We sell ready-built model aircraft by mail order to private pilots. Many have no runway, so we want a small camera aeroplane that takes off and lands vertically, flies on its wing and is flown by its onboard video picture.

1. Volume is 3,000 a year. We aim to pay 300 euros each, battery included.
2. It must stay up for 40 minutes at 45 km/h without payload, including one minute each for vertical take-off and landing.
3. Take-off mass is 1,400 g with the standard battery. Payload is a further 400 g, carried as a larger battery of up to 64 x 148 x 41 mm.
4. In hover with payload, every lifting unit must have at least 1.7 times the thrust it needs.
5. With payload, it must stand a 4 g pull-out. No wing may slide off when the loaded aircraft hangs from it.
6. Span is at most 1,350 mm. With the wings off, no piece may exceed 900 x 400 mm in plan, so that it fits our carton and a car boot.
7. Wings go on and off by hand, without tools and without separate leads to plug in.
8. It takes our stock units: a four-cell 15.4 V, 5,100 mAh, 15C battery (138 x 44 x 35 mm, 420 g), a 19 mm wide camera with M2 side threads, and an 8 W video transmitter (44 x 38 x 14.5 mm).
9. It stands on grass and gravel, in dry weather up to 40 °C. Nothing from the ground may reach the power electronics.
10. One plug, pulled by hand, must cut all battery power.
11. Customers replace a wing, propeller or circuit board at home with ordinary hand tools.
12. The maker moulds foam and small plastic parts. The lightest foam it can run is about four times as dense as usual model-aircraft foam, and each sliding tool part must earn its cost.

**Design reasoning**

**How many rotors, and which of them stop**

The brief asks for two aircraft in one: something that hovers at nearly 2 kg, and something that cruises for most of an hour. A multicopter fails first. Hovering takes about 10 A a rotor, so three draw roughly 460 W, and the 79 Wh battery is flat in ten minutes. It needs a wing.

Four lifting rotors plus a pusher would be simple to control, but that means five motors, four of them dead weight in cruise. A tail-sitter needs no extra motors, but its camera stares at the sky in hover. I choose three rotors: two on the wings that tilt from upright to forward, and a fixed one on the tail boom. Only the rear one stops in cruise. Its blades should then lie along the boom, but the model has no brake or encoder to park them, so that has to be worked out before release.

Upright, the front thrust lines stand 80 mm behind the nose and the rear one 516 mm. Equal shares put the balance point at (2 x 80 + 516) / 3 = 225 mm. I expect about 1,580 g, balanced near 229 mm. The larger battery's middle lies at about 161 mm, which moves that to 216 mm. Each front rotor then carries 6.7 N of the 19.5 N weight. Each motor with its 203 mm propeller is rated at 13 N, so the worst rotor has a factor of 1.9.

The front propellers turn opposite ways. The rear one leaves up to 0.15 N m of torque, which the front pair cancels by tilting some 4 degrees each, in opposite directions: 0.15 / (0.394 x 5.1) is the sine. I therefore let them tilt to 100 degrees, not 90.

**A wing from heavy foam**

At 45 km/h the dynamic pressure is 96 Pa. With 1,200 mm of span and about 0.19 m² of wing, the bare aircraft flies at a lift coefficient of 0.85. With payload it would need 1.07, too near the stall, so it should then cruise at about 55 km/h.

Moulded plastic skins 1 mm thick would weigh about 1 kg/m². If usual foam is 30 kg/m³, ours is 120, and a 3.1 mm skin weighs 0.37 kg/m². Foam wins, but only hollow: each wing, if solid, would hold about 120 g of it. So the wing has 3.1 mm skins and ribs, with main cells that open downward for the core and a separate panel that closes them. The pod has 3.4 mm walls between frames and is parted on the chord plane.

A 4 g pull-out with payload makes 78 N of lift, at about 25 m/s. Bought carbon tubes carry the bending: a 10 x 1 joiner through the pod, a 12 mm sleeve in each wing, then a 5 mm tube. The joiner sees 6.6 N m at the joint, or 114 MPa. The weakest place is where the 5 mm tube leaves its sleeve: 2.9 N m on 10.7 mm³ is 270 MPa if the foam carries nothing.

Upright and at full thrust, the front rotor pulls 148 mm ahead of the spar and twists the wing by 1.9 N m. A round joiner cannot hold that. A peg 77 mm behind it takes 25 N instead. Plywood under the leading edge and ribs seated on the spar bring the lift into the wing, so that the shells' edges don't cut the foam.

**A joint that a thumb can work**

Screws need a tool, and loose plugs get forgotten. Each wing slides onto the joiner, and a seven-pole plug mates as it arrives: three motor phases and four servo wires. The peg is 11 mm long and the pins reach 6 mm, so the peg enters 5 mm earlier. The socket floats 0.3 mm, which keeps flight loads off the pins. An over-centre lever draws a hook into the wing's rib, against a rubber buffer that takes up play. Hook and catch lean 30 degrees, so a pull seats the hook deeper.

**Tilting the motors**

The thrust line passes 10 mm from the pivot, so full thrust asks 0.13 N m. A wing servo with a 26-tooth pinion on a sector of a 32-tooth gear gives 0.3 N m continuously and about 0.8 at its peak. A pushrod would be cheaper, but at both ends of 100 degrees its lever shrinks to cos 50, or 64 %, so any play in its joints turns the motor half as far again. The gears are 0.5 module and sintered, because cutting 12,000 gears a year would cost more.

The cradle is milled aluminium with a 3 mm plate. A short pin in each ear runs in a 3 x 6 mm ball bearing, and the space between the pins leaves a key access to the motor's upper screw. At 100 degrees the motor's base meets a tongue on the upper shell before the blades reach that shell.

**Tail and control surfaces**

Two sloping fins do the work of three surfaces and stay clear of the grass. At 32 degrees they act like about 0.028 m² of level tail, nearly half a metre behind the balance point. The boom is a 16 x 0.5 carbon tube. In the pull-out about 12 N of tail lift stresses it to about 40 MPa, both at the pod and at the slot for the rear motor's leads. Plywood teeth in notches at its ends keep tail and wing aligned.

Each surface servo lies on its hinge line with its arm sunk in a moulded fitting, so there are no rods or horns to set. An aileron of 40 x 348 mm at the pull-out's 380 Pa, loaded a third of its chord behind the hinge, needs about 0.07 N m; the servo gives 0.08 continuously and 0.22 at its peak.

**Power, heat and leads**

Full thrust draws 23 A a motor, 69 A in all. The pack allows 76 A and the flight controller holds the total to 75 A. The 90 A plug lies on top of the pack under the hatch, where a hand reaches both halves.

Speed controllers, power board and flight controller sit on an aluminium belly lid without vents, which closes the bay under them and carries most of their heat outside. Air for the video unit comes through the nose plate and slots under the unit, and leaves behind the boards. Motor leads run in foam channels and loop at the pivot, while tail leads pass through the boom.

**What the price decides**

All three motors are the same, and so are the four surface servos. Carbon tubes are bought and cut. Plywood parts and the lid are laser-cut, and flat covers are blanked, so none of them needs a mould. Injection moulds are kept for shapes that repay them at 3,000 a year, with slides only where an undercut remains, as in the latch lever and the puck's cap.

**Putting it together**

The tail is built on the boom first. Boom, tray and joiner then go into the lower pod with the harness, and the upper pod closes over them. The leads have slack enough to be plugged in while the belly lid hangs below, and the same slack serves repairs. Propellers go on after the wings, just before the battery.

**Check against the brief**

1. Price: not costed. Common motors and servos, bought tubes and flat blanks serve it, but parts, moulds and labour must be added up against 300 euros before release.
2. Endurance: to be tested. I take a glide ratio of 8 and half the power lost, so cruise needs about 60 W with electronics. After 15 Wh for two minutes of hover, 80 % of the pack leaves about 48 minutes.
3. Mass: missed, at about 1,580 g against 1,400 g. The dense foam costs this even when hollow. A question to the buyer: is 1,580 g acceptable? If not, another maker must mould the foam lighter, perhaps at a higher price, and how light has to be worked out. Payload: to be tested. The larger battery has 66 mm of hatch width for its 64 and 150.5 mm between the sills for its 148, but the motor and video leads that run beside the standard one must be pushed out to the walls. It also needs an estimated 6 degrees of ruddervator trim.
4. Thrust: to be tested. The worst rotor has 1.9 against 1.7, but air at 40 °C takes about 8 % and leaves 1.8, so the 13 N must be measured with both kinds of propeller.
5. Pull-out and hanging wing: to be tested. The tubes and hook have margin on paper: 270 MPa against roughly 600 for pultruded carbon, and about 20 MPa in the hook's 9 x 1.8 mm bar against roughly 100 for moist glass-filled nylon. Foam and glue joints need proof loads.
6. Size: met, with 1,200 mm of span against 1,350, and a body of 788 x 360 mm and wings of 508 x 322 mm against 900 x 400.
7. Wing joint: met, by one lever a side.
8. Stock units: met. The battery has 150.5 x 66 mm for its 138 x 44, the camera's ears stand 19 mm apart, and the video unit lies on two foam frames, with 70 x 57 mm for its 44 x 38. The nose window is 80 x 27 mm, so a second camera could join the first, but it would need another nose plate.
9. Ground and heat: missed in part. It does stand, on two skids and its flat belly, with the balance point over the belly. The lid has no vents, but the air slots in the belly ahead of and behind it lead into the same bay, so grit can still get in. The rear slots must go, and a foam wall, sealed round the leads, must part the video unit from the battery, so that the unit's air leaves through the slots under it. That takes air from the boards, so the estimate below must be worked out anew, and it has to be measured whether the unit itself stays cool enough. Temperature is to be tested; I estimate 96 °C on the power board at full load in 45 °C still air, against a 105 °C capacitor, which is thin.
10. Cut-off: met, by the battery plug.
11. Repairs: met for wings, propellers and circuit boards, though the navigation board needs fresh tape and sealant. The power board's heavy leads are soldered in, so it is sold ready soldered on a complete belly lid. That makes a dearer spare, which must be ready before the first sale. Four screws hold the lid, and all its outgoing leads unplug. The video unit's supply would have to be cut, so it has a plug of its own on the pod's floor, beside the lid's window. The tail is glued to its boom, which saves screws but makes it a bench repair.
12. Maker's limits: met for the foam, which is hollow. That each slide earns its cost isn't shown; each must be priced against drilling.

**What comes next**

The model that follows doesn't have these changes yet.

1. Close the electronics' bay to grit and measure its temperature and the video unit's. Release waits for this, because it alters the pod's moulds.
2. Get the buyer's answer on mass. Release waits for this too, because the foam may change.
3. Proof-load the wings and their joints in the chosen foam, and test thrust, endurance and flight with payload. Release waits for this too, because a weak joint could cost a wing in flight.
4. Work out how to park the rear blades, and add up the price, with each slide against drilling. Release waits for both, because they may change parts and moulds.

design.py (build123d, millimetres) builds the pieces and their assembly, and ends with product, the parts list, where each made piece names the folder of its shop programs. Part 1 of 4:

FILE: design.py
import math
from functools import cache

from build123d import *


# The airframe's origin is the nose, on the wing's chord plane. A station is a distance behind the nose: y = -station.
DATUM_HEIGHT = 57  # chord plane above the floor
GLUE = 0.1  # bond line
DRAFT = 1  # degrees on injection mouldings
WALL = 1.5  # of injection mouldings
SHUT_OFF = 5  # degrees off the pull, where a mould's cavity shuts on its core
GATE_ROOM = 0.5  # an edge that carries a gate stands back by this for its vestige
FAR = 150  # how far a cut runs on past the piece
SIDES = (1, -1)  # right, left

# Pod: station, half width, ridge above and belly below the chord plane, squareness of the corners
POD_ROWS = [(24, 53, 11, 37, 1), (38, 56, 15, 40, 1), (85, 58, 26, 50, 1), (150, 58, 33, 55, 1), (205, 58, 35, 57, 1), (260, 58, 35, 57, 1), (300, 56, 35, 57, 1),
            (332, 52, 33, 56, 1), (368, 44, 29, 48, 0.9), (403, 33, 24, 32, 0.6), (438, 20, 16, 17, 0.2), (450, 13, 11, 11, 0)]
POD_CROWN, POD_BEVEL = 7, 8  # fall of the roof from the ridge, and of the shoulder below it
SKID_X = 36
SKID_ROWS = [(88, 2, 47), (98, 4.5, 54), (112, 5.5, 57), (135, 5, 56), (160, 2, 52)]  # station, half width, depth
BAY_ROWS = [(84, 43, 37, 45.5), (325, 40, 34, 45.5), (356, 21, 19, 32), (397, 20, 17, 20)]  # station, half width at the parting and at the floor, depth
ROOF_ROWS = [(66, 42, 39, 4), (85, 43, 39, 7), (227, 42, 38, 15), (325, 40, 33, 21), (356, 21, 18, 19), (397, 20, 16, 15)]  # the same above the parting
NOSE_BAY_ROWS = [(20, 41, 35, 32), (86, 42.5, 36, 32)]
POD_WALL, POD_FRAME, FRAME_STATIONS = 3.4, 3.2, (42, 72, 103.5, 158, 196, 290)
WING_SKIN, WING_RIB, PANEL_X, PANEL_MARGIN, PANEL_LEDGE, PANEL_Z, PANEL_BAYS = 3.1, 3.1, (222, 562), 15, 2.5, -1.9, 3
STUB_CELLS = [((172, 194), 78), ((238, 288), 90)]  # stations, and how far each reaches into the stub
ROOT_CORE = ((238, 308), 180)  # stations at the root, and where it ends
SLOT_W, SLOT_PITCH = 8, 14  # for cooling air
AIR_SLOTS = [(5, (46, 68)), (2, (336, 354))]  # count and stations: under the video unit, and where the belly rises behind the boards
POD_SEAM = (352, 0.8, 0.3, 13)  # the line across the roof: station, width, depth, and the height at which it ends
STUB_SPLITS = [[(108, 138), (62, 138), (69, 158), (84, 173), (108, 182)],
               [(108, 296), (59, 296), (54, 332), (46, 368), (35, 403), (22, 438), (108, 438)]]  # the upper half keeps the stubs' thin edges

# Hatch and its catch
HATCH_STATIONS, HATCH_SEAT = (85, 227), (14, 23)  # front and rear seam, and the seat's height there
HATCH_PLAY, OPENING_W, OPENING_END, HATCH_PLUG, HATCH_POCKET_X = 0.3, 66, 207, 5, 48
TONGUE_W, TONGUE_L, TONGUE_Z = 40, 9, (9, 13.5)
CATCH_FLOOR, CATCH_SEAT_W, CATCH_BACK_W, CATCH_SEAT_L = 14, 30, 42, 16
CATCH_W, CATCH_ARM, CATCH_FRONT, CATCH_TOP, CATCH_SCREW = 20, 1.4, 4.8, 36.5, 11  # front and screw: ahead of the rear seam
SCOOP_R, SCOOP_DEPTH = 10, 3  # the thumb's hollow behind the catch
BARB, BARB_W, BARB_Z, BARB_GRIP, BARB_WINDOW = 2.1, 10, 30.5, 1.8, 0.8  # the foot's window reaches past the barb by the last
KEEPER_SIZE, KEEPER_R = (21.8, 11.8, 1.5), 1  # it fills its recess in the hatch
LIFTER_D, LIFTER_WIRE, LIFTER_COILS, LIFTER_FREE = 4.9, 0.5, 9, 17  # this spring raises the freed hatch by 5; its bore is 0.3 under the head of the catch's screw

# Nose
CAP_STATIONS, CAP_FRONT_R, CAP_SEAT, CAP_WALL = (0, 38), 340, 7, 1
NOSE_WINDOW, NOSE_WINDOW_R = (80, 27), 7  # it passes a 54 x 26 action camera beside the flight camera
NOSE_VENTS, NOSE_VENT_W = [((-2, 8), 26), ((4, 4), 14), ((-21, -2), 9)], 2  # place from the middle of the nose plate, and length
NOSE_Z, NOSE_SCREW_X = -15.5, 44
CAMERA_X, CAMERA_W, CAMERA_STATIONS, CAMERA_SCREW, LENS_D = 27, 19, (11, 25), 16, 14
VIDEO_SIZE, VIDEO_STATION = (44, 38, 14.5), 57
VIDEO_PLUG_SIZE, VIDEO_PLUG_AT = (4.5, 12, 5.8), (-27.9, 252)  # x and station: in the unit's supply, on the floor beside the lid's window
AERIAL_HOLE_L = 22
AERIAL_AT, AERIAL_RISE, AERIAL_D, AERIAL_L, AERIAL_STEM = (57.2, 103.5, 11), 25, 13, 15, (4, 15)  # x, station, z; degrees

# Wing sections: x, stations of the leading and trailing edge, height above and below the chord, rise of the two edges
JOINT_X, TIP_X, THIN_EDGE = 103.5, 566, 3  # trailing edges 3 thick, so that the foam fills them
ROOT = (JOINT_X, 168, 355, 15.5, 6.5, 0, 0)
TIP_ROWS = [(TIP_X, 198, 320, 8.5, 6, 0, 0), (574, 201, 319, 8.2, 5.7, 0, 1), (582, 208, 318, 7.5, 5, 1, 4), (589, 219, 318, 6.3, 4, 2, 8), (595, 240, 319, 4.5, 3, 6, 12),
            (599, 272, 319, 2.6, 1.8, 11, 15), (600, 296, 315, 1.4, 1.2, 14, 16)]
STUB_ROWS = [(26, 112, 422, 21, 16, 0, 0), (40, 104, 396, 21, 16, 0, 0), (50, 100, 384, 21, 15, 0, 0), (57, 103, 377, 19.5, 13, 0, 0), (62, 118, 372, 18.5, 11, 0, 0), (69, 136, 366, 17.3, 9, 0, 0),
             (76, 147, 362, 16.6, 8, 0, 0), (84, 157, 358, 16.2, 7.3, 0, 0), (94, 165, 356, 15.8, 6.8, 0, 0), ROOT]
SPAR_STATION, SPAR_Z, JOINER_D, JOINER_L, SLEEVE_D, SLEEVE_END = 228, 4, 10, 340, 12, 260
OUTER_SPAR_D, OUTER_SPAR_X = 5, (220, 510)  # a bush holds it in the last 40 of the sleeve, with epoxy
PLUG_STATION, PLUG_Z, PLUG_SIZE, PLUG_FLANGE, PLUG_DEPTH, PLUG_PINS = 207, 3.5, (22, 7), 29, 11, 6
SOCKET_FLOAT = 0.3  # all round, so that joiner and peg carry the wing and the pins don't
PLUG_POLES = [(-8.5, 1), (-6.5, 1), (-3.6, 2), (0, 2), (3.6, 2), (6.5, 1), (8.5, 1)]  # place and diameter: three phases, four servo wires
CHANNEL_W, CHANNEL_TOP = 13, 7.3  # for the leads
LEAD_COVER_SIZE, LEAD_COVER_AT = (63, 19, 0.5), (145, -PLUG_STATION, -6.1)  # it closes their channel
BALANCE_MARK, BALANCE_MARK_D, BALANCE_MARK_Z = (240, -229), 8, (-6.3, -7.8)  # raised under each wing

# Wing joint
RIB_BAND, RIB_PROUD, RIB_FLANGE, RIB_REACH, FOAM_REACH = 9, 0.4, 1.2, 0.97, 0.93
LATCH_STATION = 246
POD_LOBE, WING_LOBE = (-40, 33, 9.5), (31.5, 24, 6.5)  # reach from the joint, half length at the band and at the tip
WING_RIB_INSETS = (1.9, 1.5)  # of the socket for the foam, at the web and at the lobe's tip
PEG_STATION, PEG_Z, PEG_D, PEG_L, PEG_PLAY = 305, 2.5, 4.4, 11, 0.2  # it sets the wing's incidence 5 before the plug's pins arrive
# The latch is measured from the joint face (outboard is +) and the chord plane.
LATCH_TOP, LATCH_FLOOR, LATCH_WELL, LATCH_PLAY = 16, 9.3, -32, 0.25
LEVER_PIVOT, LEVER_END, LEVER_W, LEVER_SLOT, LEVER_OPEN = (-5.2, 13), -25, 15.5, -16.7, 100
HOOK_PIVOT, HOOK_W, HOOK_BAR, HOOK_EYE, HOOK_OPEN = (-12.5, 12.5), 9, 1.8, 2.2, 98  # its pin lies 0.6 past centre
HOOK_CATCH, HOOK_END, HOOK_TIP, NOTCH_END = 3, 7, 11.2, 12
UNDERCUT, HOOK_GAP, HOOK_BARB_W = 30, 0.15, 5  # barb and catch both lean, so that the pull draws the hook down
NOSE_X, NOSE_W, DETENT_AT, DETENT_DEPTH = -21.1, 3, (-20.4, 12.9), 0.8  # the lever's nose and the apex of its notch
WIRE_AT, WIRE_D, WIRE_L, WIRE_HOLE = (-21, 12.6), 0.6, 20, 1  # the spring wire that snaps into the notch: 7 to 9 N lift the lever
HOOK_PAD = (1, 8, 3)  # rubber in the lever's slot, which the raised hook's heel presses into, so that it stays clear of the wing
LATCH_PIN_D, LATCH_EYE_D, LEVER_PIN_L, HOOK_PIN_L = 1.5, 1.7, 20, 14
BUFFER_D, BUFFER_T, BUFFER_PROUD, BUFFER_Z = 6, 4, 1, 3.4  # less the play of pins and hook, the wing squeezes it by 0.65, and its 14 N keep the latch past centre
RIB_WINDOWS = [((178, 190), (-2, 8)), ((263, 293), (-2.5, 8)), ((316, 334), (-1, 4))]  # stations and heights
RIB_GATE, RIB_GATE_LAND = (267, 3), 4  # station and height of the pod rib's gate, whose vestige faces the wing rib's middle window, and the web behind it
RIB_COVE, COVE_REACH = WALL / 2, 0.94  # the radius between a rib's web and its band, and how far along the chord it keeps its size

# Control surfaces: a hinge frame has x along the hinge, y forward, and its origin in the tape at the inner end
AILERON_ORIGIN, AILERON_SKEW, AILERON_L = (217, -299.5, -3.5), 2, 348
RUDDER_ORIGIN, RUDDER_SWEEP, RUDDER_TAPE_L = (30, -727.5, -3.2), 9.3, 160  # in the fin's plane
THROW, HINGE_GAP, END_GAP = 20, 0.4, 2
HINGE_LEANS = (5, 17)  # of the fixed and the moving face of the hinge's groove
TAPE_W, TAPE_T = 14, 0.05
FITTING_W, FITTING_WALL, TENON_L = 9, 1.1, 4.5
AILERON_PROFILE = [(-4.2, 12.1), (-25, 9), (-46.8, 5), (-46.8, 2), (-8, 0.1)]  # of the fittings, round from the top of the groove
RUDDER_PROFILE = [(-2.6, 7.2), (-18, 6.1), (-33.8, 4.7), (-33.8, 1.7), (-8, 0.1)]
AILERON_ARM_SUNK, RUDDER_ARM_SUNK, ARM_RISE = 3.3, 2, 8
SERVO_SIZE, SERVO_AXIS, SERVO_NECK = (23, 9, 17), 5.5, 6  # slim 9 g servo without lugs; it lies on the hinge line and drives the surface directly
ARM_L, ARM_T, ARM_HUB, ARM_TIP = 15, 3.5, 6, 3.4
COVER_SIZE, COVER_R = (26, 32, 1), 2  # over the aileron servo

# Nacelle, from its pivot: y, half width, top and bottom
NACELLE_X, PIVOT_STATION, NACELLE_WALL, RIB_T = 197, 90, 1.2, 1
NACELLE_ROWS = [(8, 18.3, 10, 21), (-10, 20.5, 10.5, 21.5), (-35, 21.5, 12, 21.5), (-70, 21, 13.5, 18.5), (-96, 20, 15.5, 15.5), (-128, 18.2, 19.5, 13), (-158, 16.4, 20, 12)]
NACELLE_FRONT, NACELLE_END = 6, -156
FAIRING_ROWS = [(NACELLE_END - 0.3, 16.5, 20, 12), (-185, 16.5, 17.5, 11), (-215, 16.5, 12, 10), (-235, 15.5, 7, 7), (-250, 11, 3, 1.5)]
NACELLE_SEAM = (-130, 0.6, 0.3)  # the line across its top: y, width and depth
NACELLE_MOUTH = (29.6, -6.5)  # width and rear edge of the opening that the motor rises into
STOP_W, STOP_FRONT = 8, -4  # a tongue on that edge, hollowed to the motor's base, ends the tilt before the blades come near the shell
SADDLE_INSET = 1  # the wing is sunk under the nacelle, so that both sides share the shells
BEARER_SIZE, BEARER_AT, BEARER_RIBS = (38, 26, 1.5), (-108, -5.6), (-99, -108, -117)  # plywood under the leading edge that spreads the rotor's lift: y and underside, and the ribs under it
SPAR_SEAT_L, SPAR_SEAT_GAP, SPAR_WINDOW = 15, 4, 26  # two ribs in each shell sit on the spar, through a window in the foam
NACELLE_SCREWS = [(13, -46, 0), (9, -150, 8)]  # x each side, y, and height at which the bosses meet
CHEEK_SCREW, CHEEK_BOSS, CHEEK_SEAT = (16, -6, -3), 4.4, -13.6  # the same for the pair that holds the bearings' seats shut, and the seat of their heads
# Tilt drive
TILT_RANGE, MOTOR_DROP, CRADLE_BACK, CRADLE_PLATE = 100, 10, 5, 3
CRADLE_EARS, EAR_TIP, EAR_R, TAB_TOP = ((-13, -8), (5, 10)), 3.5, 3, 4
PIVOT_D, PIVOT_L, BEARING_D, BEARING_W, BEARING_X, SPACER_L = 3, 12, 6, 2.5, 15, 2  # a pin in each ear leaves the motor's screws free between them
PIVOT_BORE, END_FLOAT = 2.98, 0.1  # reamed for a press fit; play at each bearing
DOWEL_D, DOWEL_L, DOWEL_AT, DOWEL_RIM = 2, 8, (0.5, -4.2), 2.6
MODULE, SECTOR_TEETH, PINION_TEETH, GEAR_W, BACKLASH, MESH_DIP = 0.5, 32, 26, 3, 0.06, 25
SECTOR_SPAN = range(-10, 2)  # its teeth, counted from the one in mesh in cruise
SPLINE_TEETH, SPLINE_D, SPLINE_ROOT = 15, 5, 4.3
TILT_SERVO_SIZE, TILT_SERVO_AXIS, TILT_SERVO_NECK = (30, 12, 22.5), 6, 1
LUG_X, LUG_REACH, LUG_W, LUG_T = 1.5, 3, 6, 1.5  # a wing servo, which lies on its side: a flat lug stands out from each end
SERVO_RIBS, SERVO_RIB_TOP, LEAD_WAY = (-23, -33), -13.6, -10.5  # it rests on these ribs, which leave the motor's leads a way beside its bosses

# Motors and propellers
MOTOR_D, MOTOR_BASE, MOTOR_RING, MOTOR_TOP, MOTOR_SEAT, SHAFT_D, SHAFT_L = 28, 6.2, (6.5, 18), 25, 27, 5, 14
MOTOR_BASE_D = 27.4
MOTOR_HOLES = [(9.5, 0), (-9.5, 0), (0, 8), (0, -8)]  # M3 on the 16 x 19 pattern of 22xx and 23xx outrunners
LEAD_EXIT, LEAD_HOLE, SHAFT_HOLE = (-6.3, 5.8), 5, 6
GROMMET_D, GROMMET_BORE, GROMMET_LIP = SHAFT_HOLE, 4.8, 0.4  # lines the leads' hole in the cradle
PROP_D, FRONT_PITCH, REAR_PITCH, REAR_CHORD = 8 * 25.4, 6 * 25.4, 3.8 * 25.4, 0.85
HUB_D, HUB_H, BLADE_EDGE = 12.5, 7, 0.8
BLADE_ROWS = [(4.5, 8, 3.7, 0.25), (13, 10, 3.4, 0.55), (21, 16.5, 2.8, 0.88), (31, 21, 2.5, 1), (50, 22, 2.1, 1), (70, 18, 1.6, 1), (88, 12.5, 1.1, 1), (98, 8, 0.8, 1), (PROP_D / 2, 4.5, 0.6, 1)]  # radius, chord, thickness, share of the pitch angle
SPINNER_PROFILE = [(13.6, -1.8), (12.4, 5), (9.6, 12), (6, 18), (2.6, 22)]  # radius, height above the propeller's seat
SPINNER_WALL, SPINNER_NOTCH, SPINNER_SCREW_Z = 1.2, (11.5, 8), 18

# Boom and rear motor
BOOM_D, BOOM_WALL, BOOM_STATIONS = 16, 0.5, (360, 696)
FORMER_STATIONS, FORMER_SIZE = (364, 397), (50, 26, 3)
TAIL_FORMER_STATION, TAIL_FORMER_SIZE = 689.5, (28, 23, 3)
TOOTH_W, TOOTH_REACH = 3, 1.5  # the front and the tail former each key into a notch in the boom's end
REAR_STATION, MOUNT_TOP, MOUNT_PLATE, CLAMP_X, CLAMP_GAP, STRAP_W, STRAP_EAR, KEY_D = 516, 12.5, 2.5, 11, 0.3, 12, 4, 3
BOOM_SLOT = (6, 16, 11)  # width, length and place ahead of the rear motor, for its leads

# Tail: a fin's sections lie along its own span, which rises from the boom's axis
DIHEDRAL = 32
KEEL_DROP, KEEL_CHEEKS = 9.1, (705, 740)  # the keel's cheeks cover the servos: how far under the fins' planes, and their stations
KEEL_END = 700  # behind this the keel is a cover that comes off
FIN_ROWS = [(12, 624, 759, 5.5, 5, 0, 0), (178, 709, 784, 3.6, 3.6, 0, 0)]
FIN_TIP_ROWS = [FIN_ROWS[1], (188, 714, 785, 3.5, 3.6, 0, 0), (197, 721, 787, 3.4, 3.5, 0, 0), (204, 732, 788, 3.1, 3.2, 0, 0), (208, 746, 788, 2.5, 2.6, 0, 0), (210, 762, 784, 1.4, 1.4, 0, 0)]
TAIL_ROWS = [(619, 12.5, 12, 12, 0), (626, 17, 16, 15, 2), (640, 20, 25, 17, 6), (665, 21, 32, 18, 8), (690, 24, 34, 18, 8), (712, 27, 33, 16, 8), (735, 21, 29, 12, 9),
             (755, 18, 23, 5, 10), (761, 11.5, 20, 2, 10), (768, 8.5, 17, -2, 10), (772, 4, 13.5, -6, 10)]  # station, half width, top, bottom, widest line
FIN_BLEND = [(16, 15), (23, 8.5), (30, 4), (38, 1.2), (48, -0.4)]  # place along the fin, and how much thicker its upper side is there
TAIL_SEAM_R, TAIL_SEAM_DEPTH = 1.6, 0.8  # the groove along the body's back
FIN_ROD_D, FIN_ROD_Z, FIN_ROD = 2.5, -1.3, ((26, -668), (182, -733))
TAIL_WALL, TAIL_CORE = 4, (14, (640, 686))  # half width and stations of the pocket round the boom
TAIL_WELL = (11.5, 736, 6)  # half width, end and depth of the room for the servos' leads
TAIL_PLUG_SIZE, TAIL_PLUG_AT = (3.2, 10, 5), (717, 12)  # station and underside

# Navigation puck
PUCK_STATION, PUCK_D, PUCK_BOTTOM, PUCK_SEAM, PUCK_TOP, PUCK_WALL = 375, 50, 38, 44.5, 52, 1.2
PUCK_BASE_W, PUCK_BASE_STATIONS, PUCK_BASE_Z = 34, (366, 415), (28.7, 21.2)
STEM_SIZE, STEM_Y, STEM_FOOT = (9, 14), -4, 25
PITOT_D, PITOT_WALL, PITOT_STATIONS, PITOT_Z = 3.5, 0.5, (320, 355), 47.4
NAV_D, NAV_T, NAV_Z, NAV_SCREW_X, NAV_SENSOR_Y = 41, 1, 41, 16, 12.5
SENSOR_SIZE, PORT_D, PORT_L, PORT_PITCH = (8.5, 5.5, 3), 2, 1.3, 4.3  # Sensirion SDP3x: one port lies under the cap's duct, the other is open to the puck's still air
DUCT_D, DUCT_WALL, SEAL_CORD, SEAL_GAP = 1.5, 0.8, 1, 0.8  # from the pitot tube to the port, where it sits on an O-ring
STEM_SEAL_L, STEM_SEAL_BORE = 4, 2.4  # it shuts the puck off from the pod, round the lead

# Bay, all of it
TRAY_W, TRAY_STATIONS, TRAY_T = 70, (86, 236), 1.5
TRAY_WINDOW, TRAY_WINDOW_Y = (26, 32), (32, -32, -72)
BATTERY_SIZE, BATTERY_FRONT = (44, 138, 35), 87
BELT_STATION, BELT_W, BELT_T = 140, 20, 1.2
GRIP_SIZE, GRIP_X = (9, 100, 1.5), 17.5  # hook-and-loop strips under the pack
PACK_STOPS = [(72, (81.5, 86), (-48, -28)), (32, (236.5, 241), (-47, -30))]  # sills ahead of and behind it: width, stations, heights
XT90_AT, XT90_SIZE, XT90_PITCH = (-5, 172), (21, 22, 10.4), 11  # x and station of the mating face: the pair lies loose on the pack, right under the hatch
MR30_SIZE, MR30_Y = (12.5, 12, 5.2), -92  # the motors' three-pole plugs, and where they mate in the nacelle
SHELF_X, SHELF_STATION, SHELF_Z = 43, 177, 7  # a flat on each wall of the bay, above the pack
RECEIVER_SIZE, USB_SIZE, USB_T, USB_SOCKET_X, USB_PORT_X = (20, 11, 3.5), (32, 13), 1.2, -4, 12
LID_STATION, LID_SIZE, LID_Z, LID_WINDOW, LID_SCREWS = 282, (66, 96, 1), -55, (50, 80), (57, 80)
LID_FRAME_W = 65  # narrower than the lid, so that its gate's vestige clears the foam; its bosses locate it
STACK_Y, STACK_HOLES, STANDOFF_L, STANDOFF_HOLE, DAMPER_L = 18, 30.5, 6, 4.2, 10  # the 30.5 mm M3 pattern of flight controllers
POWER_SIZE, CONTROLLER_SIZE, BOARD_T, BOARD_R = (48, 42), (46, 42), 1.6, 3
POWER_PADS = {"battery": [(18.5, 6), (18.5, -5)], "right motor": [(9.5, -17.5), (5.7, -17.5)], "rear motor": [(1.9, -17.5), (-1.9, -17.5)], "left motor": [(-5.7, -17.5), (-9.5, -17.5)],
              "servo rail": [(-1.5, 18), (-5, 18)], "video": [(-21, -4), (-21, -7)]}  # plus, minus
POWER_HOLES, SENSE_PORT = dict(zip(POWER_PADS, (3.2, 1.8, 1.8, 1.8, 1.3, 0.9))), (6, 17.5)
CONTROLLER_PORTS = {"right wing": (19.5, 5.8), "left wing": (-19.5, 5.8), "tail": (-19.5, -5.8), "usb": (19.5, -5.8), "supply": (-4.5, -17), "sense": (6, -17.5),
                    "navigation": (-5, 17.5), "motors": (6, 17), "receiver": (-13, -4.5), "video": (-13, 4.5)}
THERMAL_PAD_SIZE, THERMAL_PAD_X = (30, 12, 6), -1  # on the lid, under the servos' converter and the shunts; the power board squeezes it to 5
ESC_SIZE, ESC_PITCH, ESC_Y, ESC_SOCKET_Y = (14, 26, 5.5), 16, -24, -8
M2_CLEAR, M3_CLEAR, TAPPING_CLEAR, TAPPING_PILOT, TAPPING_BOSS, HEAD_ROOM = 2.2, 3.2, 2.4, 1.75, 4.8, 4.6

# Places that follow from these sizes
FLOOR_Z = -BAY_ROWS[0][3]
PACK_Z = FLOOR_Z + TRAY_T + GRIP_SIZE[2]
CATCH_FOOT_TOP, KEEPER_Z = CATCH_FLOOR + WALL + CATCH_ARM, BARB_Z - KEEPER_SIZE[2] - GLUE
SENSOR_TOP = NAV_Z + NAV_T + SENSOR_SIZE[2]
GEAR_X = CRADLE_EARS[1][1]
GEAR_CENTRES = MODULE * (SECTOR_TEETH + PINION_TEETH) / 2
PINION_AT = (-GEAR_CENTRES * math.cos(math.radians(MESH_DIP)), -GEAR_CENTRES * math.sin(math.radians(MESH_DIP)))
TILT_SERVO_FLOOR = PINION_AT[1] - TILT_SERVO_SIZE[1] / 2
TILT_SERVO_LUGS = [(LUG_X, PINION_AT[0] + TILT_SERVO_AXIS + y) for y in (LUG_REACH, -TILT_SERVO_SIZE[0] - LUG_REACH)]
SPAR_Y = PIVOT_STATION - SPAR_STATION
NACELLE_LIP = CRADLE_BACK - 0.1  # the lower shell's front edge
CUT, COMMON = Mode.SUBTRACT, Mode.INTERSECT
ACROSS = Plane.XZ  # its offsets are stations


# Features
def about(middle, size):
    return middle - size / 2, middle + size / 2


def slope(degrees):
    return math.tan(math.radians(degrees))


def polar(radius, degrees):
    return radius * math.cos(math.radians(degrees)), radius * math.sin(math.radians(degrees))


def pad(xs, ys, zs, radius=0.0, draft=0.0, mode=Mode.ADD, on=Plane.XY):
    """A block that spans xs and ys at the first of zs, and narrows by its draft toward the second."""
    ends = []
    for z, less in zip(zs, (0, abs(zs[1] - zs[0]) * slope(draft))):
        size = abs(xs[1] - xs[0]) - 2 * less, abs(ys[1] - ys[0]) - 2 * less
        with BuildSketch(on.offset(z)) as outline:
            with Locations((sum(xs) / 2, sum(ys) / 2)):
                RectangleRounded(*size, radius - less) if radius else Rectangle(*size)
        ends.append(outline.sketch.face())
    if draft:
        loft(ends, ruled=True, mode=mode)
    else:
        extrude(ends[0], amount=zs[1] - zs[0], dir=on.z_dir, mode=mode)


def boss(places, d, zs, draft=0.0, mode=Mode.ADD, on=Plane.XY):
    """Round bosses or holes, d across at the first of zs, which narrow by their draft toward the second."""
    length, way = abs(zs[1] - zs[0]), on.z_dir * math.copysign(1, zs[1] - zs[0])
    starts = [Plane(on.from_local_coords((*place, zs[0])), on.x_dir, way) for place in places]
    add([Solid.make_cone(d / 2, d / 2 - length * slope(draft), length, start) if draft else Solid.make_cylinder(d / 2, length, start) for start in starts], mode=mode)


def prism(points, zs, radius=0.0, mode=Mode.ADD, on=Plane.XY):
    """A polygon drawn out between zs."""
    with BuildSketch(on.offset(zs[0])) as outline:
        Polygon(*points, align=None)
        if radius:
            fillet(outline.vertices(), radius)
    extrude(outline.sketch, amount=zs[1] - zs[0], dir=on.z_dir, mode=mode)


def turned(points, mode=Mode.ADD):
    """A polygon of radii and heights, turned about z."""
    with BuildSketch(Plane.XZ) as outline:
        Polygon(*points, align=None)
    revolve(outline.sketch, Axis.Z, mode=mode)


def groove(middle, d, xs, mode=CUT, on=Plane.YZ):
    """A round-bottomed groove for a tube along x, open downward."""
    with BuildSketch(on.offset(xs[0])) as outline:
        with Locations((middle[0], middle[1] - 10)):
            SlotCenterToCenter(20, d, rotation=90)
    extrude(outline.sketch, amount=xs[1] - xs[0], dir=on.z_dir, mode=mode)


def mirrored(piece):
    with BuildPart() as left:
        mirror(piece, Plane.YZ)
    return left.part


def tube(d, bore, length):
    with BuildPart() as piece:
        with BuildSketch():
            Circle(d / 2)
            if bore:
                Circle(bore / 2, mode=CUT)
        extrude(amount=length)
    return piece.part


# Sections and skins
def spaced(rows, count):
    """Rows at even steps, on curves that pass through the given ones without overshoot."""
    steps = [math.hypot(b[0] - a[0], max(abs(v - u) for u, v in zip(a[1:], b[1:]))) for a, b in zip(rows, rows[1:])]
    rates = [[(v - u) / h for u, v in zip(a, b)] for a, b, h in zip(rows, rows[1:], steps)]
    slopes = [rates[0], *([2 * p * q / (p + q) if p * q > 0 else 0 for p, q in zip(a, b)] for a, b in zip(rates, rates[1:])), rates[-1]]
    out = []
    for i in range(count):
        s, k = i * sum(steps) / (count - 1), 0
        while k < len(steps) - 1 and s > steps[k]:
            s, k = s - steps[k], k + 1
        t, h = s / steps[k], steps[k]
        out.append(tuple((1 + 2 * t) * (1 - t) ** 2 * a + t * (1 - t) ** 2 * h * p + t * t * (3 - 2 * t) * b + t * t * (t - 1) * h * q
                         for a, b, p, q in zip(rows[k], rows[k + 1], slopes[k], slopes[k + 1])))
    return out


def between(a, b, first):
    """The row on the straight line through rows a and b that starts with first."""
    return tuple(u + (v - u) * (first - a[0]) / (b[0] - a[0]) for u, v in zip(a, b))


def swell(u):
    """NACA four-digit thickness at the fraction u of the chord; 1 at its fullest."""
    return (0.2969 * math.sqrt(u) - 0.126 * u - 0.3516 * u**2 + 0.2843 * u**3 - 0.1036 * u**4) / 0.1


def smooth(points):
    return Edge.make_spline([Vector(p) for p in points], parameters=list(range(len(points))))


def foil(x, lead, trail, up, down, lead_rise=0, trail_rise=0, inset=0.0, reach=1.0, edge=THIN_EDGE):
    """A wing section across x, as far back as reach of its chord, and inset from the skin."""
    def point(t):
        u = t * t
        half = (up if t > 0 else down) * swell(u) + u * edge / 2 - inset * math.tanh(4 * abs(t))
        return Vector(x, -lead - u * (trail - lead) - inset * (1 - u) ** 20, lead_rise + u * (trail_rise - lead_rise) + math.copysign(half, t))

    points = [point(math.sqrt(reach) * k / 10) for k in range(-10, 11)]
    return Wire([smooth(points), Edge.make_line(points[-1], points[0])])


def pod_section(station, half, ridge, belly, square=1, grow=0.0):
    """Crowned roof, bevelled shoulders, full sides and a flat belly."""
    half, ridge, belly = half + grow, ridge + grow, belly + grow
    mix = lambda boxy, round_: round_ + (boxy - round_) * square
    eave, shoulder = (half * mix(0.83, 0.6), ridge - mix(POD_CROWN, 0.22 * ridge)), (half * mix(0.98, 0.92), ridge - mix(POD_CROWN + POD_BEVEL, 0.6 * ridge))
    bilge, keel = (half * mix(0.96, 0.92), -belly * mix(0.62, 0.4)), (half * mix(0.7, 0.25), -belly)
    bulge = lambda a, b, share: ((a[0] + b[0]) / 2 + share * (a[1] - b[1]), (a[1] + b[1]) / 2 + share * (b[0] - a[0]))
    runs = [[(0, ridge), bulge((0, ridge), eave, mix(0.025, 0.07)), eave], [eave, bulge(eave, shoulder, 0.11), shoulder],
            [shoulder, (half, (shoulder[1] + bilge[1]) / 2), bilge], [bilge, bulge(bilge, keel, 0.16), keel]]
    edges = [smooth([(side * x, -station, z) for x, z in run]) for side in SIDES for run in runs]
    return Wire([*edges[:4], Edge.make_line((keel[0], -station, keel[1]), (-keel[0], -station, keel[1])), *edges[:3:-1]])


def arch(y, half, high, power, base=0.0, skirt=0.0):
    """Points of a full arch across y that rises by high from base; its legs lean in, and run on past the base by skirt."""
    lean = slope(2)
    quarter = [(math.cos(a) ** (2 / power), math.sin(a) ** (2 / power)) for a in (math.radians(d) for d in (0, 4, 13, 27, 45, 63, 80))]
    side = [((half - lean * abs(high) * v) * u, base + high * v) for u, v in quarter]
    side = [(half + lean * skirt, base - math.copysign(skirt, high))] * bool(skirt) + side
    return [(x, y, z) for x, z in side] + [(0, y, base + high)] + [(-x, y, z) for x, z in side[::-1]]


def hood(y, half, high):
    """One half of a nacelle's section, reaching past the parting."""
    points = arch(y, half, high, 3.6, skirt=3)
    return Wire([smooth(points), Edge.make_line(points[-1], points[0])])


def oval(y, half, top, bottom, mid=0.0, powers=(3.6, 3.6)):
    """A closed section across y, widest at mid."""
    upper, lower = arch(y, half, top - mid, powers[0], mid), arch(y, half, -bottom - mid, powers[1], mid)
    points = [Vector(p) for p in (*lower[7:0:-1], *upper, *lower[-2:6:-1])]
    return Wire([Edge.make_spline(points, [Vector(points[1].X, 0, 0)] * 2, parameters=list(range(len(points))), scale=False)])


def room(rows, way):
    """A bay with sloping walls that opens on the parting: way is 1 above it, -1 below."""
    return Solid.make_loft([Wire.make_polygon([(half, -station, -way), (inner, -station, way * deep), (-inner, -station, way * deep), (-half, -station, -way)])
                            for station, half, inner, deep in rows], ruled=True)


def wing_row(x):
    return between(ROOT, TIP_ROWS[0], x)


@cache
def pod_skin():
    return Solid.make_loft([pod_section(*row) for row in spaced(POD_ROWS, 28)])


def nose_skin(stations, grow):
    """The pod's nose, run on straight to the front."""
    return Solid.make_loft([pod_section(*between(*POD_ROWS[:2], station), grow=grow) for station in stations], ruled=True)


@cache
def stub_skin(inset=0.0, reach=1.0):
    return Solid.make_loft([foil(*row, inset=inset, reach=reach) for row in spaced(STUB_ROWS, 26)])


@cache
def wing_skin():
    return Solid.make_loft([foil(*ROOT), foil(*TIP_ROWS[0])], ruled=True).fuse(Solid.make_loft([foil(*row) for row in spaced(TIP_ROWS, 30)]))


@cache
def fin_skin():
    return Solid.make_loft([foil(*row) for row in FIN_ROWS], ruled=True).fuse(Solid.make_loft([foil(*row) for row in spaced(FIN_TIP_ROWS, 20)]))


def fin_blend():
    rows = [(between(*FIN_ROWS, x), more) for x, more in FIN_BLEND]
    return Solid.make_loft([foil(x, lead + 2, trail - 1, up + more, down - 2, edge=2) for (x, lead, trail, up, down, *_), more in rows])


@cache
def tail_skin():
    rows = spaced(TAIL_ROWS, 52)
    seam = Solid.make_loft([Wire.make_circle(TAIL_SEAM_R, Plane((0, -station, top + TAIL_SEAM_R - TAIL_SEAM_DEPTH), (1, 0, 0), (0, -1, 0))) for station, _, top, *_ in rows[3:-2]])
    return Solid.make_loft([oval(-station, *row, powers=(2.2, 2.6)) for station, *row in rows]).cut(seam)


@cache
def nacelle_skin(way, inset=0.0):
    """The upper (1) or lower (-1) half."""
    return Solid.make_loft([hood(y, half - inset, top - inset if way > 0 else inset - bottom) for y, half, top, bottom in spaced(NACELLE_ROWS, 12)])


# Frames, in the airframe's coordinates
def nacelle_frame(side):
    return Pos(side * NACELLE_X, -PIVOT_STATION)


def latch_frame(side):
    return Pos(side * JOINT_X, -LATCH_STATION) * Rot(0, 0, 90 - 90 * side)


def fin_frame(side):
    return Rot(0, -side * DIHEDRAL, 0)


def aileron_frame(side):
    return Pos(side * AILERON_ORIGIN[0], *AILERON_ORIGIN[1:]) * Rot(0, 0, side * AILERON_SKEW)


def rudder_frame(side):
    return fin_frame(side) * Pos(side * RUDDER_ORIGIN[0], *RUDDER_ORIGIN[1:]) * Rot(0, 0, -side * RUDDER_SWEEP)


def aerial_frame(side):
    return Pos(side * AERIAL_AT[0], -AERIAL_AT[1], AERIAL_AT[2]) * Rot(0, side * (90 - AERIAL_RISE), 0)


def sloping(stations, heights):
    """A plane through two heights on the middle line; its origin is at the first, and its y points forward."""
    return Plane((0, -stations[0], heights[0]), (1, 0, 0), (0, heights[1] - heights[0], stations[1] - stations[0]))


HATCH_PLANE = sloping(HATCH_STATIONS, HATCH_SEAT)
PUCK_BASE_PLANE = sloping(PUCK_BASE_STATIONS, PUCK_BASE_Z)
PUCK_BASE_L = math.dist(*zip(PUCK_BASE_STATIONS, PUCK_BASE_Z))
LID_SCREW_PLACES = [(x * LID_SCREWS[0] / 2, y * LID_SCREWS[1] / 2) for x in SIDES for y in SIDES]
STACK_PLACES = [(x * STACK_HOLES / 2, y * STACK_HOLES / 2) for x in SIDES for y in SIDES]


# Wing joint
def rib_outline(lobe, grow=0.0):
    """The band round the root and the lobe on top of it, seen from above."""
    reach, foot, tip = lobe
    way = math.copysign(1, reach)
    band, end = JOINT_X + way * (RIB_BAND + grow), JOINT_X + reach + way * grow
    with BuildPart() as outline:
        pad((JOINT_X - way, band), (-ROOT[1] + 30, -ROOT[2] - 30), (-30, 30))
        with BuildSketch(Plane.XY.offset(5)) as plan:
            Polygon(*[(x, -LATCH_STATION + side * (half + grow)) for side, x, half in ((1, band - way, foot), (1, end, tip), (-1, end, tip), (-1, band - way, foot))], align=None)
            fillet(plan.vertices().filter_by(lambda v: abs(v.X - end) < 0.01), 8)
        extrude(amount=25, dir=(0, 0, 1))
    return outline.part


def lever_box(grow=0.0):
    """What hangs under the pod rib's lobe, round the lever's well."""
    with BuildPart() as box:
        wide, narrow = LEVER_PIN_L / 2 + WALL + grow, LEVER_W / 2 + LATCH_PLAY + WALL + grow
        ends = [(JOINT_X, wide, 0.6), (JOINT_X + LATCH_WELL - WALL - grow, narrow, 0)]
        loft([Face(Wire.make_polygon([(x, -LATCH_STATION + side * half, z) for side, z in ((1, LATCH_FLOOR - WALL - drop - grow), (-1, LATCH_FLOOR - WALL - drop - grow), (-1, 25), (1, 25))]))
              for x, half, drop in ends], ruled=True)
    return box.part


def lever_well():
    """The well that the lever lies in, with a notch for each end of its pin. The shut lever rests on a step; the open one lies against the wall at the joint."""
    (x, z), hub, width = LEVER_PIVOT, LATCH_TOP - LEVER_PIVOT[1], LEVER_W + 2 * LATCH_PLAY
    stop = lambda high: (x + hub / math.sin(math.radians(LEVER_OPEN)) + (high - z) * slope(LEVER_OPEN - 90), high)
    step, rest = LEVER_SLOT + 1.5, z - hub
    side = [(LATCH_WELL - 5, rest), (step, rest), (step + 0.7, LATCH_FLOOR), (x + hub + 0.2, LATCH_FLOOR), stop(z + 1.3), stop(25), (LATCH_WELL - 5, 25)]
    with BuildPart() as well:
        pad((JOINT_X + LATCH_WELL, JOINT_X + 8), about(-LATCH_STATION, width), (LATCH_FLOOR, 25), 4, -DRAFT)
        prism([(JOINT_X + u, v) for u, v in side], about(LATCH_STATION, 2 * LEVER_W), mode=COMMON, on=ACROSS)
        floor = well.faces().filter_by_position(Axis.Z, LATCH_FLOOR - GLUE, rest + GLUE)
        fillet([edge for edge in floor.edges() if sum(edge in face.edges() for face in floor) == 1], RIB_COVE)
        pad((JOINT_X + x, JOINT_X + 8), about(-LATCH_STATION, HOOK_W + 2 * LATCH_PLAY), (LATCH_TOP - HOOK_BAR - LATCH_PLAY, 25), draft=-DRAFT)  # the hook's lane
        pad(about(JOINT_X + x, LATCH_PIN_D + 0.05), about(-LATCH_STATION, LEVER_PIN_L + 0.4), (z - LATCH_PIN_D / 2, 25), draft=-DRAFT)
    return well.part


def hook_box(grow=0.0):
    """What hangs under the wing rib's lobe, round the hook's notch."""
    with BuildPart() as box:
        pad(about(-LATCH_STATION, HOOK_W + 2 * (LATCH_PLAY + WALL + grow) + 0.5), (HOOK_TIP - 0.3 - WALL - grow, 25), (JOINT_X, JOINT_X + NOTCH_END + WALL + grow), draft=DRAFT, on=Plane.YZ)
    return box.part


def on_catch(z, gap=0.0):
    """The point at height z on the undercut face that takes the hook's pull."""
    return HOOK_CATCH + gap + (z - HOOK_PIVOT[1]) * slope(UNDERCUT), z


CATCH_LIP, NOTCH_FLOOR = on_catch(LATCH_TOP - HOOK_BAR - 0.6), HOOK_TIP - LATCH_PLAY


def hook_notch():
    """The channel over the catch, the notch behind it, and the two ramps that lift the hook out."""
    lip, over = CATCH_LIP[0], CATCH_LIP[1] + 0.5
    side = [(-3, over), (lip - 0.3, over), CATCH_LIP, (lip + 0.05, NOTCH_FLOOR), (HOOK_END + 0.4, NOTCH_FLOOR), (NOTCH_END, LATCH_TOP), (NOTCH_END + 9, 25), (-3, 25)]
    with BuildPart() as notch:
        prism([(JOINT_X + x, z) for x, z in side], about(LATCH_STATION, 2 * HOOK_W), on=ACROSS)
        pad((JOINT_X - 5, JOINT_X + 30), about(-LATCH_STATION, HOOK_W + 2 * LATCH_PLAY), (NOTCH_FLOOR - 1, 26), draft=-DRAFT, mode=COMMON)
        pad((JOINT_X + HOOK_END, JOINT_X + NOTCH_END), about(-LATCH_STATION, HOOK_BARB_W + 2 * LATCH_PLAY), (NOTCH_FLOOR, 25), draft=-DRAFT)
    return notch.part


def barb_room():
    """The catch's undercut, and the window between the ramps for the steel that forms it."""
    end = NOTCH_END + WALL + 1
    with BuildPart() as undercut:
        prism([(JOINT_X + x, z) for x, z in (on_catch(LATCH_TOP), on_catch(LATCH_FLOOR), (end, LATCH_FLOOR), (end, LATCH_TOP))], about(LATCH_STATION, 2 * HOOK_W), on=ACROSS)
        pad(about(-LATCH_STATION, HOOK_BARB_W + 2 * LATCH_PLAY), (NOTCH_FLOOR, CATCH_LIP[1]), (JOINT_X, JOINT_X + end), draft=-DRAFT, mode=COMMON, on=Plane.YZ)
    return undercut.part


def cove(row, way, inset, reach):
    """Sections that round a rib's room off, from its web at row's x, the way of its band."""
    arc, short = [polar(1, angle) for angle in (0, 20, 40, 60, 80)], min(reach, COVE_REACH)
    full = arc[-1][1]
    return [foil(row[0] + way * RIB_COVE * (1 - u), *row[1:], inset=inset + RIB_COVE * (full - v), reach=short + (reach - short) * v / full) for u, v in arc]


def stub_end(less=0.0, reach=RIB_REACH):
    """The stub inside the pod rib's band, rounded where it meets the web."""
    edge = cove(between(*STUB_ROWS[-2:], JOINT_X - WALL - less), -1, RIB_FLANGE + less, reach)
    inboard = [foil(*row, inset=RIB_FLANGE + less, reach=reach) for row in spaced(STUB_ROWS, 26)[:-1]]
    return Solid.make_loft([*inboard, edge[-1]]).fuse(Solid.make_loft(edge))


def pod_rib_room():
    with BuildPart() as inside:
        add(stub_end())
        add(lever_box(), mode=CUT)
        boss([(-PEG_STATION, PEG_Z)], PEG_D + 2.6, (JOINT_X, JOINT_X - PEG_L), DRAFT, CUT, Plane.YZ)
    return inside.part


def wing_rib_room(less=0.0, reach=RIB_REACH):
    """The root section, rounded where it meets the web, and opening a little toward the wing."""
    inner, outer = (inset + less for inset in WING_RIB_INSETS)
    edge = cove((JOINT_X + WALL + less, *ROOT[1:]), 1, inner, reach)
    return Solid.make_loft(edge).fuse(Solid.make_loft([edge[-1], foil(JOINT_X + WING_LOBE[0] + 2, *ROOT[1:], inset=outer, reach=reach)], ruled=True))


def rib_windows(xs, play, windows=RIB_WINDOWS):
    """One for the connector, and three that save weight."""
    for stations, heights in windows:
        pad([-station for station in stations], heights, xs, 2, mode=CUT, on=Plane.YZ)
    pad(about(-PLUG_STATION, PLUG_SIZE[0] + 2 * play), about(PLUG_Z, PLUG_SIZE[1] + 2 * play), xs, mode=CUT, on=Plane.YZ)


@cache
def pod_rib_moulding():
    front, ((_, end), heights), rear = RIB_WINDOWS
    with BuildPart() as rib:
        add(stub_skin(-RIB_PROUD))
        add(rib_outline(POD_LOBE), mode=COMMON)
        add(pod_rib_room(), mode=CUT)
        add(lever_well(), mode=CUT)
        rib_windows((JOINT_X + 1, JOINT_X - 3), SOCKET_FLOAT, [front, ((RIB_GATE[0] + RIB_GATE_LAND, end), heights), rear])
        boss([(-LATCH_STATION, BUFFER_Z)], BUFFER_D + 0.8, (JOINT_X + 1, JOINT_X - 3), mode=CUT, on=Plane.YZ)
        boss([(-SPAR_STATION, SPAR_Z)], JOINER_D + 2 * GLUE, (JOINT_X + 1, JOINT_X - 3), mode=CUT, on=Plane.YZ)
        boss([(-PEG_STATION, PEG_Z)], PEG_D + PEG_PLAY, (JOINT_X, JOINT_X - PEG_L - 1), DRAFT, CUT, Plane.YZ)
        boss([(-PEG_STATION, PEG_Z)], PEG_D + 1.2, (JOINT_X, JOINT_X - 1), 45, CUT, Plane.YZ)  # lead-in
    return rib.part


WIRE_HOLE_AT = (JOINT_X + WIRE_AT[0] + (WIRE_HOLE - WIRE_D) / 2, WIRE_AT[1])
WIRE_HOLE_STATIONS = about(LATCH_STATION, WIRE_L + 3)


@cache
def make_right_pod_rib():
    """The foam shuts the spring wire's hole at both ends."""
    with BuildPart() as rib:
        add(pod_rib_moulding())
        boss([WIRE_HOLE_AT], WIRE_HOLE, WIRE_HOLE_STATIONS, mode=CUT, on=ACROSS)
    return rib.part


def make_left_pod_rib():
    return mirrored(make_right_pod_rib())


@cache
def make_right_wing_rib():
    with BuildPart() as rib:
        loft([Face(foil(*ROOT, inset=-RIB_PROUD)), Face(foil(*wing_row(JOINT_X + WING_LOBE[0] + 1), inset=0.05))], ruled=True)
        add(rib_outline(WING_LOBE), mode=COMMON)
        add(wing_rib_room().cut(hook_box()), mode=CUT)
        add(hook_notch(), mode=CUT)
        add(barb_room(), mode=CUT)
        rib_windows((JOINT_X - 1, JOINT_X + 3), GLUE)
        boss([(-SPAR_STATION, SPAR_Z)], SLEEVE_D + 2 * GLUE, (JOINT_X - 1, JOINT_X + 3), mode=CUT, on=Plane.YZ)
        boss([(-PEG_STATION, PEG_Z)], PEG_D, (JOINT_X, JOINT_X - PEG_L), DRAFT, on=Plane.YZ)
        chamfer(rib.edges().group_by(Axis.X)[0], 1)
    return rib.part


def make_left_wing_rib():
    return mirrored(make_right_wing_rib())


def detent_notch():
    """A square on its corner, which gives the notch both its flanks."""
    (x, z), size = DETENT_AT, DETENT_DEPTH
    return [(x, z), (x - size - 0.2, z + size + 0.2), (x - 2 * size - 0.4, z), (x - size - 0.2, z - size - 0.2)]

def make_latch_lever():
    (x, z), half = LEVER_PIVOT, LATCH_TOP - LEVER_PIVOT[1]
    with BuildPart() as lever:
        with BuildSketch(ACROSS):
            with Locations((x, z)):
                Circle(half)
            Polygon((x, LATCH_TOP), (LEVER_END, LATCH_TOP), (LEVER_END, LATCH_TOP - WALL), (LEVER_SLOT - 4, LATCH_TOP - WALL - 0.5), (LEVER_SLOT - 1.5, z - half), (x, z - half), align=None)
        extrude(amount=LEVER_W / 2, both=True)
        for side in SIDES:  # the lower edges clear the radius in the well
            prism([(side * (LEVER_W / 2 - RIB_COVE), z - half - 0.3), (side * (LEVER_W / 2 + 0.3), z - half + RIB_COVE), (side * (LEVER_W / 2 + 0.3), z - half - 0.3)], (LEVER_END, 0), mode=CUT, on=Plane.YZ)
        prism([(NOSE_X, LATCH_TOP - 1), (NOSE_X, z - half + 1.3), (NOSE_X + 1, z - half), (LEVER_SLOT - 1, z - half), (LEVER_SLOT - 1, LATCH_TOP - 1)], about(0, NOSE_W), on=ACROSS)
        prism(detent_notch(), about(0, NOSE_W), mode=CUT, on=ACROSS)
        for way in SIDES:  # the slot for the hook, and the flanks, with their draft from the pin's level
            pad((LEVER_SLOT, 5), about(0, HOOK_W + 2 * LATCH_PLAY), (z, z + way * 4), draft=-DRAFT, mode=CUT)
            for side in SIDES:
                pad((LEVER_END - 5, 5), (side * (LEVER_W / 2 - 0.01), side * LEVER_W), (z, z + way * 4), draft=-DRAFT, mode=CUT)
        boss([LEVER_PIVOT], LATCH_EYE_D, about(0, 2 * LEVER_W), mode=CUT, on=ACROSS)
        boss([HOOK_PIVOT], LATCH_PIN_D, about(0, 2 * LEVER_W), mode=CUT, on=ACROSS)
    return lever.part


def hook_outline(y):
    """It shrinks by its draft from the middle to the flanks."""
    (x, z), less = HOOK_PIVOT, abs(y) * slope(DRAFT)
    top, under, eye, end, low = LATCH_TOP - less, LATCH_TOP - HOOK_BAR + less, HOOK_EYE - less, HOOK_END - less, HOOK_TIP + less
    throat = on_catch(under, HOOK_GAP + less)
    with BuildSketch(ACROSS.offset(y)) as outline:
        with BuildLine():
            Polyline((x - eye, z), (x - 0.6 + less, top), (end - 0.2, top), (end, z), (end - 1.2, low), (throat[0], low), throat, (x + eye + 1, under), (x + eye, z))
            ThreePointArc((x + eye, z), (x, z - eye), (x - eye, z))
        make_face()
    return outline.sketch.face()


def make_latch_hook():
    tip, throat = on_catch(HOOK_TIP + 0.4, HOOK_GAP), on_catch(LATCH_TOP - HOOK_BAR, HOOK_GAP)
    with BuildPart() as hook:
        loft([hook_outline(y) for y in (-HOOK_W / 2, 0, HOOK_W / 2)], ruled=True)
        prism([throat, tip, (tip[0], HOOK_TIP), (throat[0] + 1, HOOK_TIP), (throat[0] + 1, throat[1])], about(0, HOOK_BARB_W), on=ACROSS)
        boss([HOOK_PIVOT], LATCH_EYE_D, about(0, 2 * HOOK_W), mode=CUT, on=ACROSS)
    return hook.part


# Pod
@cache
def pod_body():
    """The pod with both stubs, sunk where the ribs wrap them."""
    with BuildPart() as seat:
        add(rib_outline(POD_LOBE, GLUE))
        add(stub_end(GLUE, FOAM_REACH), mode=CUT)
        add(lever_box(GLUE))
    with BuildPart() as stub:
        add(stub_skin())
        add(seat.part, mode=CUT)
        pad((JOINT_X - PEG_L - 0.5, JOINT_X), about(-PEG_STATION, PEG_D + 3.2), (-20, 20), mode=CUT)
        pad((JOINT_X + BUFFER_PROUD - BUFFER_T, JOINT_X), about(-LATCH_STATION, BUFFER_D + 0.8), (0, 20), mode=CUT)
    with BuildPart() as body:
        add([pod_skin(), stub.part, stub.part.mirror(Plane.YZ)])
    return body.part


@cache
def pod_room():
    """The inside of the pod's skin."""
    return Solid.make_loft([pod_section(*row, grow=-POD_WALL) for row in spaced(POD_ROWS, 28)[:-3]])


def pod_cells():
    """The room between the pod's frames."""
    with BuildPart() as cells:
        add(pod_room())
        for station in FORMER_STATIONS:
            pad(about(0, FAR), about(-station - FORMER_SIZE[2] / 2, FORMER_SIZE[2] + 2 * POD_FRAME), about(0, FAR), mode=CUT)
        for station in (*FRAME_STATIONS, SPAR_STATION + JOINER_D / 2 + POD_FRAME / 2):
            pad(about(0, FAR), about(-station, POD_FRAME), about(0, FAR), mode=CUT)
    return cells.part


def stub_cells(way):
    """Pockets in both stubs that open on the parting, ahead of the leads and behind the joiner."""
    with BuildPart() as cells:
        for stations, reach in STUB_CELLS:
            pad((POD_ROWS[4][1] - POD_WALL - 2, reach), [-station for station in stations], (-way, way * 20))
        add(stub_skin(POD_WALL + 1, 0.8), mode=COMMON)
        add(lever_box(POD_WALL), mode=CUT)
    return [cells.part, cells.part.mirror(Plane.YZ)]


def under_parting():
    """What belongs to the lower half."""
    with BuildPart() as lower:
        pad(about(0, 2 * FAR), (0, -POD_ROWS[-1][0] - 10), (0, -FAR))
        for side in SIDES:
            for corners in STUB_SPLITS:
                prism([(side * x, -station) for x, station in corners], (1, -30), mode=CUT)
    return lower.part


def former_seat(station, size, mode=CUT):
    pad(about(0, size[0] + 2 * GLUE), (-station + GLUE, -station - size[2] - GLUE), about(0, size[1] + 2 * GLUE), mode=mode)


def socket_seat(side):
    """The wing's socket floats in it, with its flange between the rib and a shoulder of foam."""
    heights = about(PLUG_Z, PLUG_SIZE[1] + 2 * SOCKET_FLOAT)
    with BuildPart() as seat:
        pad((side * (JOINT_X - PLUG_DEPTH - 4), side * JOINT_X), about(-PLUG_STATION, PLUG_SIZE[0] + 2 * SOCKET_FLOAT), heights)
        pad((side * (JOINT_X - 2 * WALL - GLUE), side * JOINT_X), (-PLUG_STATION + PLUG_FLANGE / 2 + SOCKET_FLOAT, -SPAR_STATION), heights)
    return seat.part


def parting_seats():
    """Seats that both halves share: the boom's, the formers' and the wing sockets'."""
    boss([(0, 0)], BOOM_D + 2 * GLUE, (BAY_ROWS[-1][0] - 1, POD_ROWS[-1][0] + 1), mode=CUT, on=ACROSS)
    for station in FORMER_STATIONS:
        former_seat(station, FORMER_SIZE)
    add([socket_seat(side) for side in SIDES], mode=CUT)


def thumb_scoop(grow=0.0):
    return Solid.make_sphere(SCOOP_R + grow, Plane((0, -HATCH_STATIONS[1], POD_ROWS[4][2] + SCOOP_R - SCOOP_DEPTH), (0, 0, 1), (1, 0, 0)))


def roof_seam():
    station, width, depth, end = POD_SEAM
    row = min(spaced(POD_ROWS, 500), key=lambda row: abs(row[0] - station))
    with BuildPart() as seam:
        pad(about(0, FAR), about(-station, width), (end, 50))
        extrude(Face(pod_section(station - width, *row[1:], grow=-depth)), amount=2 * width, dir=(0, -1, 0), mode=CUT)
    return seam.part


@cache
def upper_pod_moulding():
    (front, rear), floor = HATCH_STATIONS, CATCH_FLOOR
    with BuildPart() as above_seat:
        pad(about(0, FAR), (20, -2 * FAR), (0, 40), on=HATCH_PLANE)
        pad(about(0, FAR), (-front, -rear), (0, 60), mode=COMMON)
    with BuildPart() as cells:
        add(pod_cells())
        pad(about(0, FAR), (POD_WALL, -math.dist(*zip(HATCH_STATIONS, HATCH_SEAT)) - 8), (-POD_WALL, 40), mode=CUT, on=HATCH_PLANE)  # the hatch's ledge
        pad(about(0, CATCH_BACK_W + 2 * POD_WALL), (-OPENING_END, -rear - 8), (0, 40), mode=CUT)
        pad(about(0, TONGUE_W + 2 * POD_WALL), (-FRAME_STATIONS[1], -front), (0, 40), mode=CUT)
        pad(about(0, FAR), about(-AERIAL_AT[1], AERIAL_STEM[0] + 7), (0, 40), mode=CUT)
        pad(about(0, 2 * (ROOF_ROWS[-1][1] + POD_WALL)), (-FORMER_STATIONS[0], -FORMER_STATIONS[1]), (0, 40), mode=CUT)  # under the puck
        pad(about(0, FAR), (-FORMER_STATIONS[1], -POD_ROWS[-1][0]), (0, 40), mode=CUT)
        for side in SIDES:  # the flats for the receiver and the USB board
            pad((side * SHELF_X, side * FAR), [-station for station in FRAME_STATIONS[3:5]], (-1, 40), mode=CUT)
    with BuildPart() as pod:
        add(pod_body())
        add(under_parting(), mode=CUT)
        with BuildPart(mode=CUT):
            add(room(ROOF_ROWS, 1))
            pad(about(0, CATCH_BACK_W + 2 * POD_WALL), (-OPENING_END, -rear - 8), (floor - POD_WALL, 40), mode=CUT)  # the ledge under the catch
        add(above_seat.part, mode=CUT)
        add(cells.part, mode=CUT)
        add(stub_cells(1), mode=CUT)
        pad(about(0, OPENING_W), (-front, -OPENING_END), (0, 40), 5, mode=CUT)
        pad(about(0, TONGUE_W + 2 * HATCH_PLAY), (-front + TONGUE_L + 2, -front - 6), (0, TONGUE_Z[1] + HATCH_PLAY), mode=CUT)
        pad(about(0, CATCH_SEAT_W + 2 * GLUE), (-rear + CATCH_SEAT_L + GLUE, -rear), (floor, 40), mode=CUT)
        pad(about(0, CATCH_BACK_W + 2 * GLUE), (-rear, -rear - WALL - GLUE), (floor, 40), mode=CUT)
        boss([(0, -rear + CATCH_SCREW)], TAPPING_BOSS + 0.4, (0, 30), mode=CUT)
        parting_seats()
        groove((-SPAR_STATION, SPAR_Z), JOINER_D + 2 * GLUE, about(0, 2 * JOINT_X))
        pad(about(0, 2 * JOINT_X), about(-PLUG_STATION, CHANNEL_W), (-1, CHANNEL_TOP), mode=CUT)
        add([thumb_scoop(), roof_seam()], mode=CUT)
        pad(about(0, PUCK_BASE_W + 2 * GLUE), (GLUE, -PUCK_BASE_L - GLUE), (-WALL - GLUE, 10), 3, mode=CUT, on=PUCK_BASE_PLANE)
        pad(about(0, STEM_SIZE[0] + 4), about(-PUCK_STATION + STEM_Y, STEM_SIZE[1] + 4), (0, 40), 5, mode=CUT)
    return pod.part


@cache
def make_upper_pod():
    with BuildPart() as pod:
        add(upper_pod_moulding())
        for side in SIDES:
            boss([(0, 0)], AERIAL_STEM[0], (5, -AERIAL_HOLE_L), mode=CUT, on=Plane(aerial_frame(side)))
    return pod.part
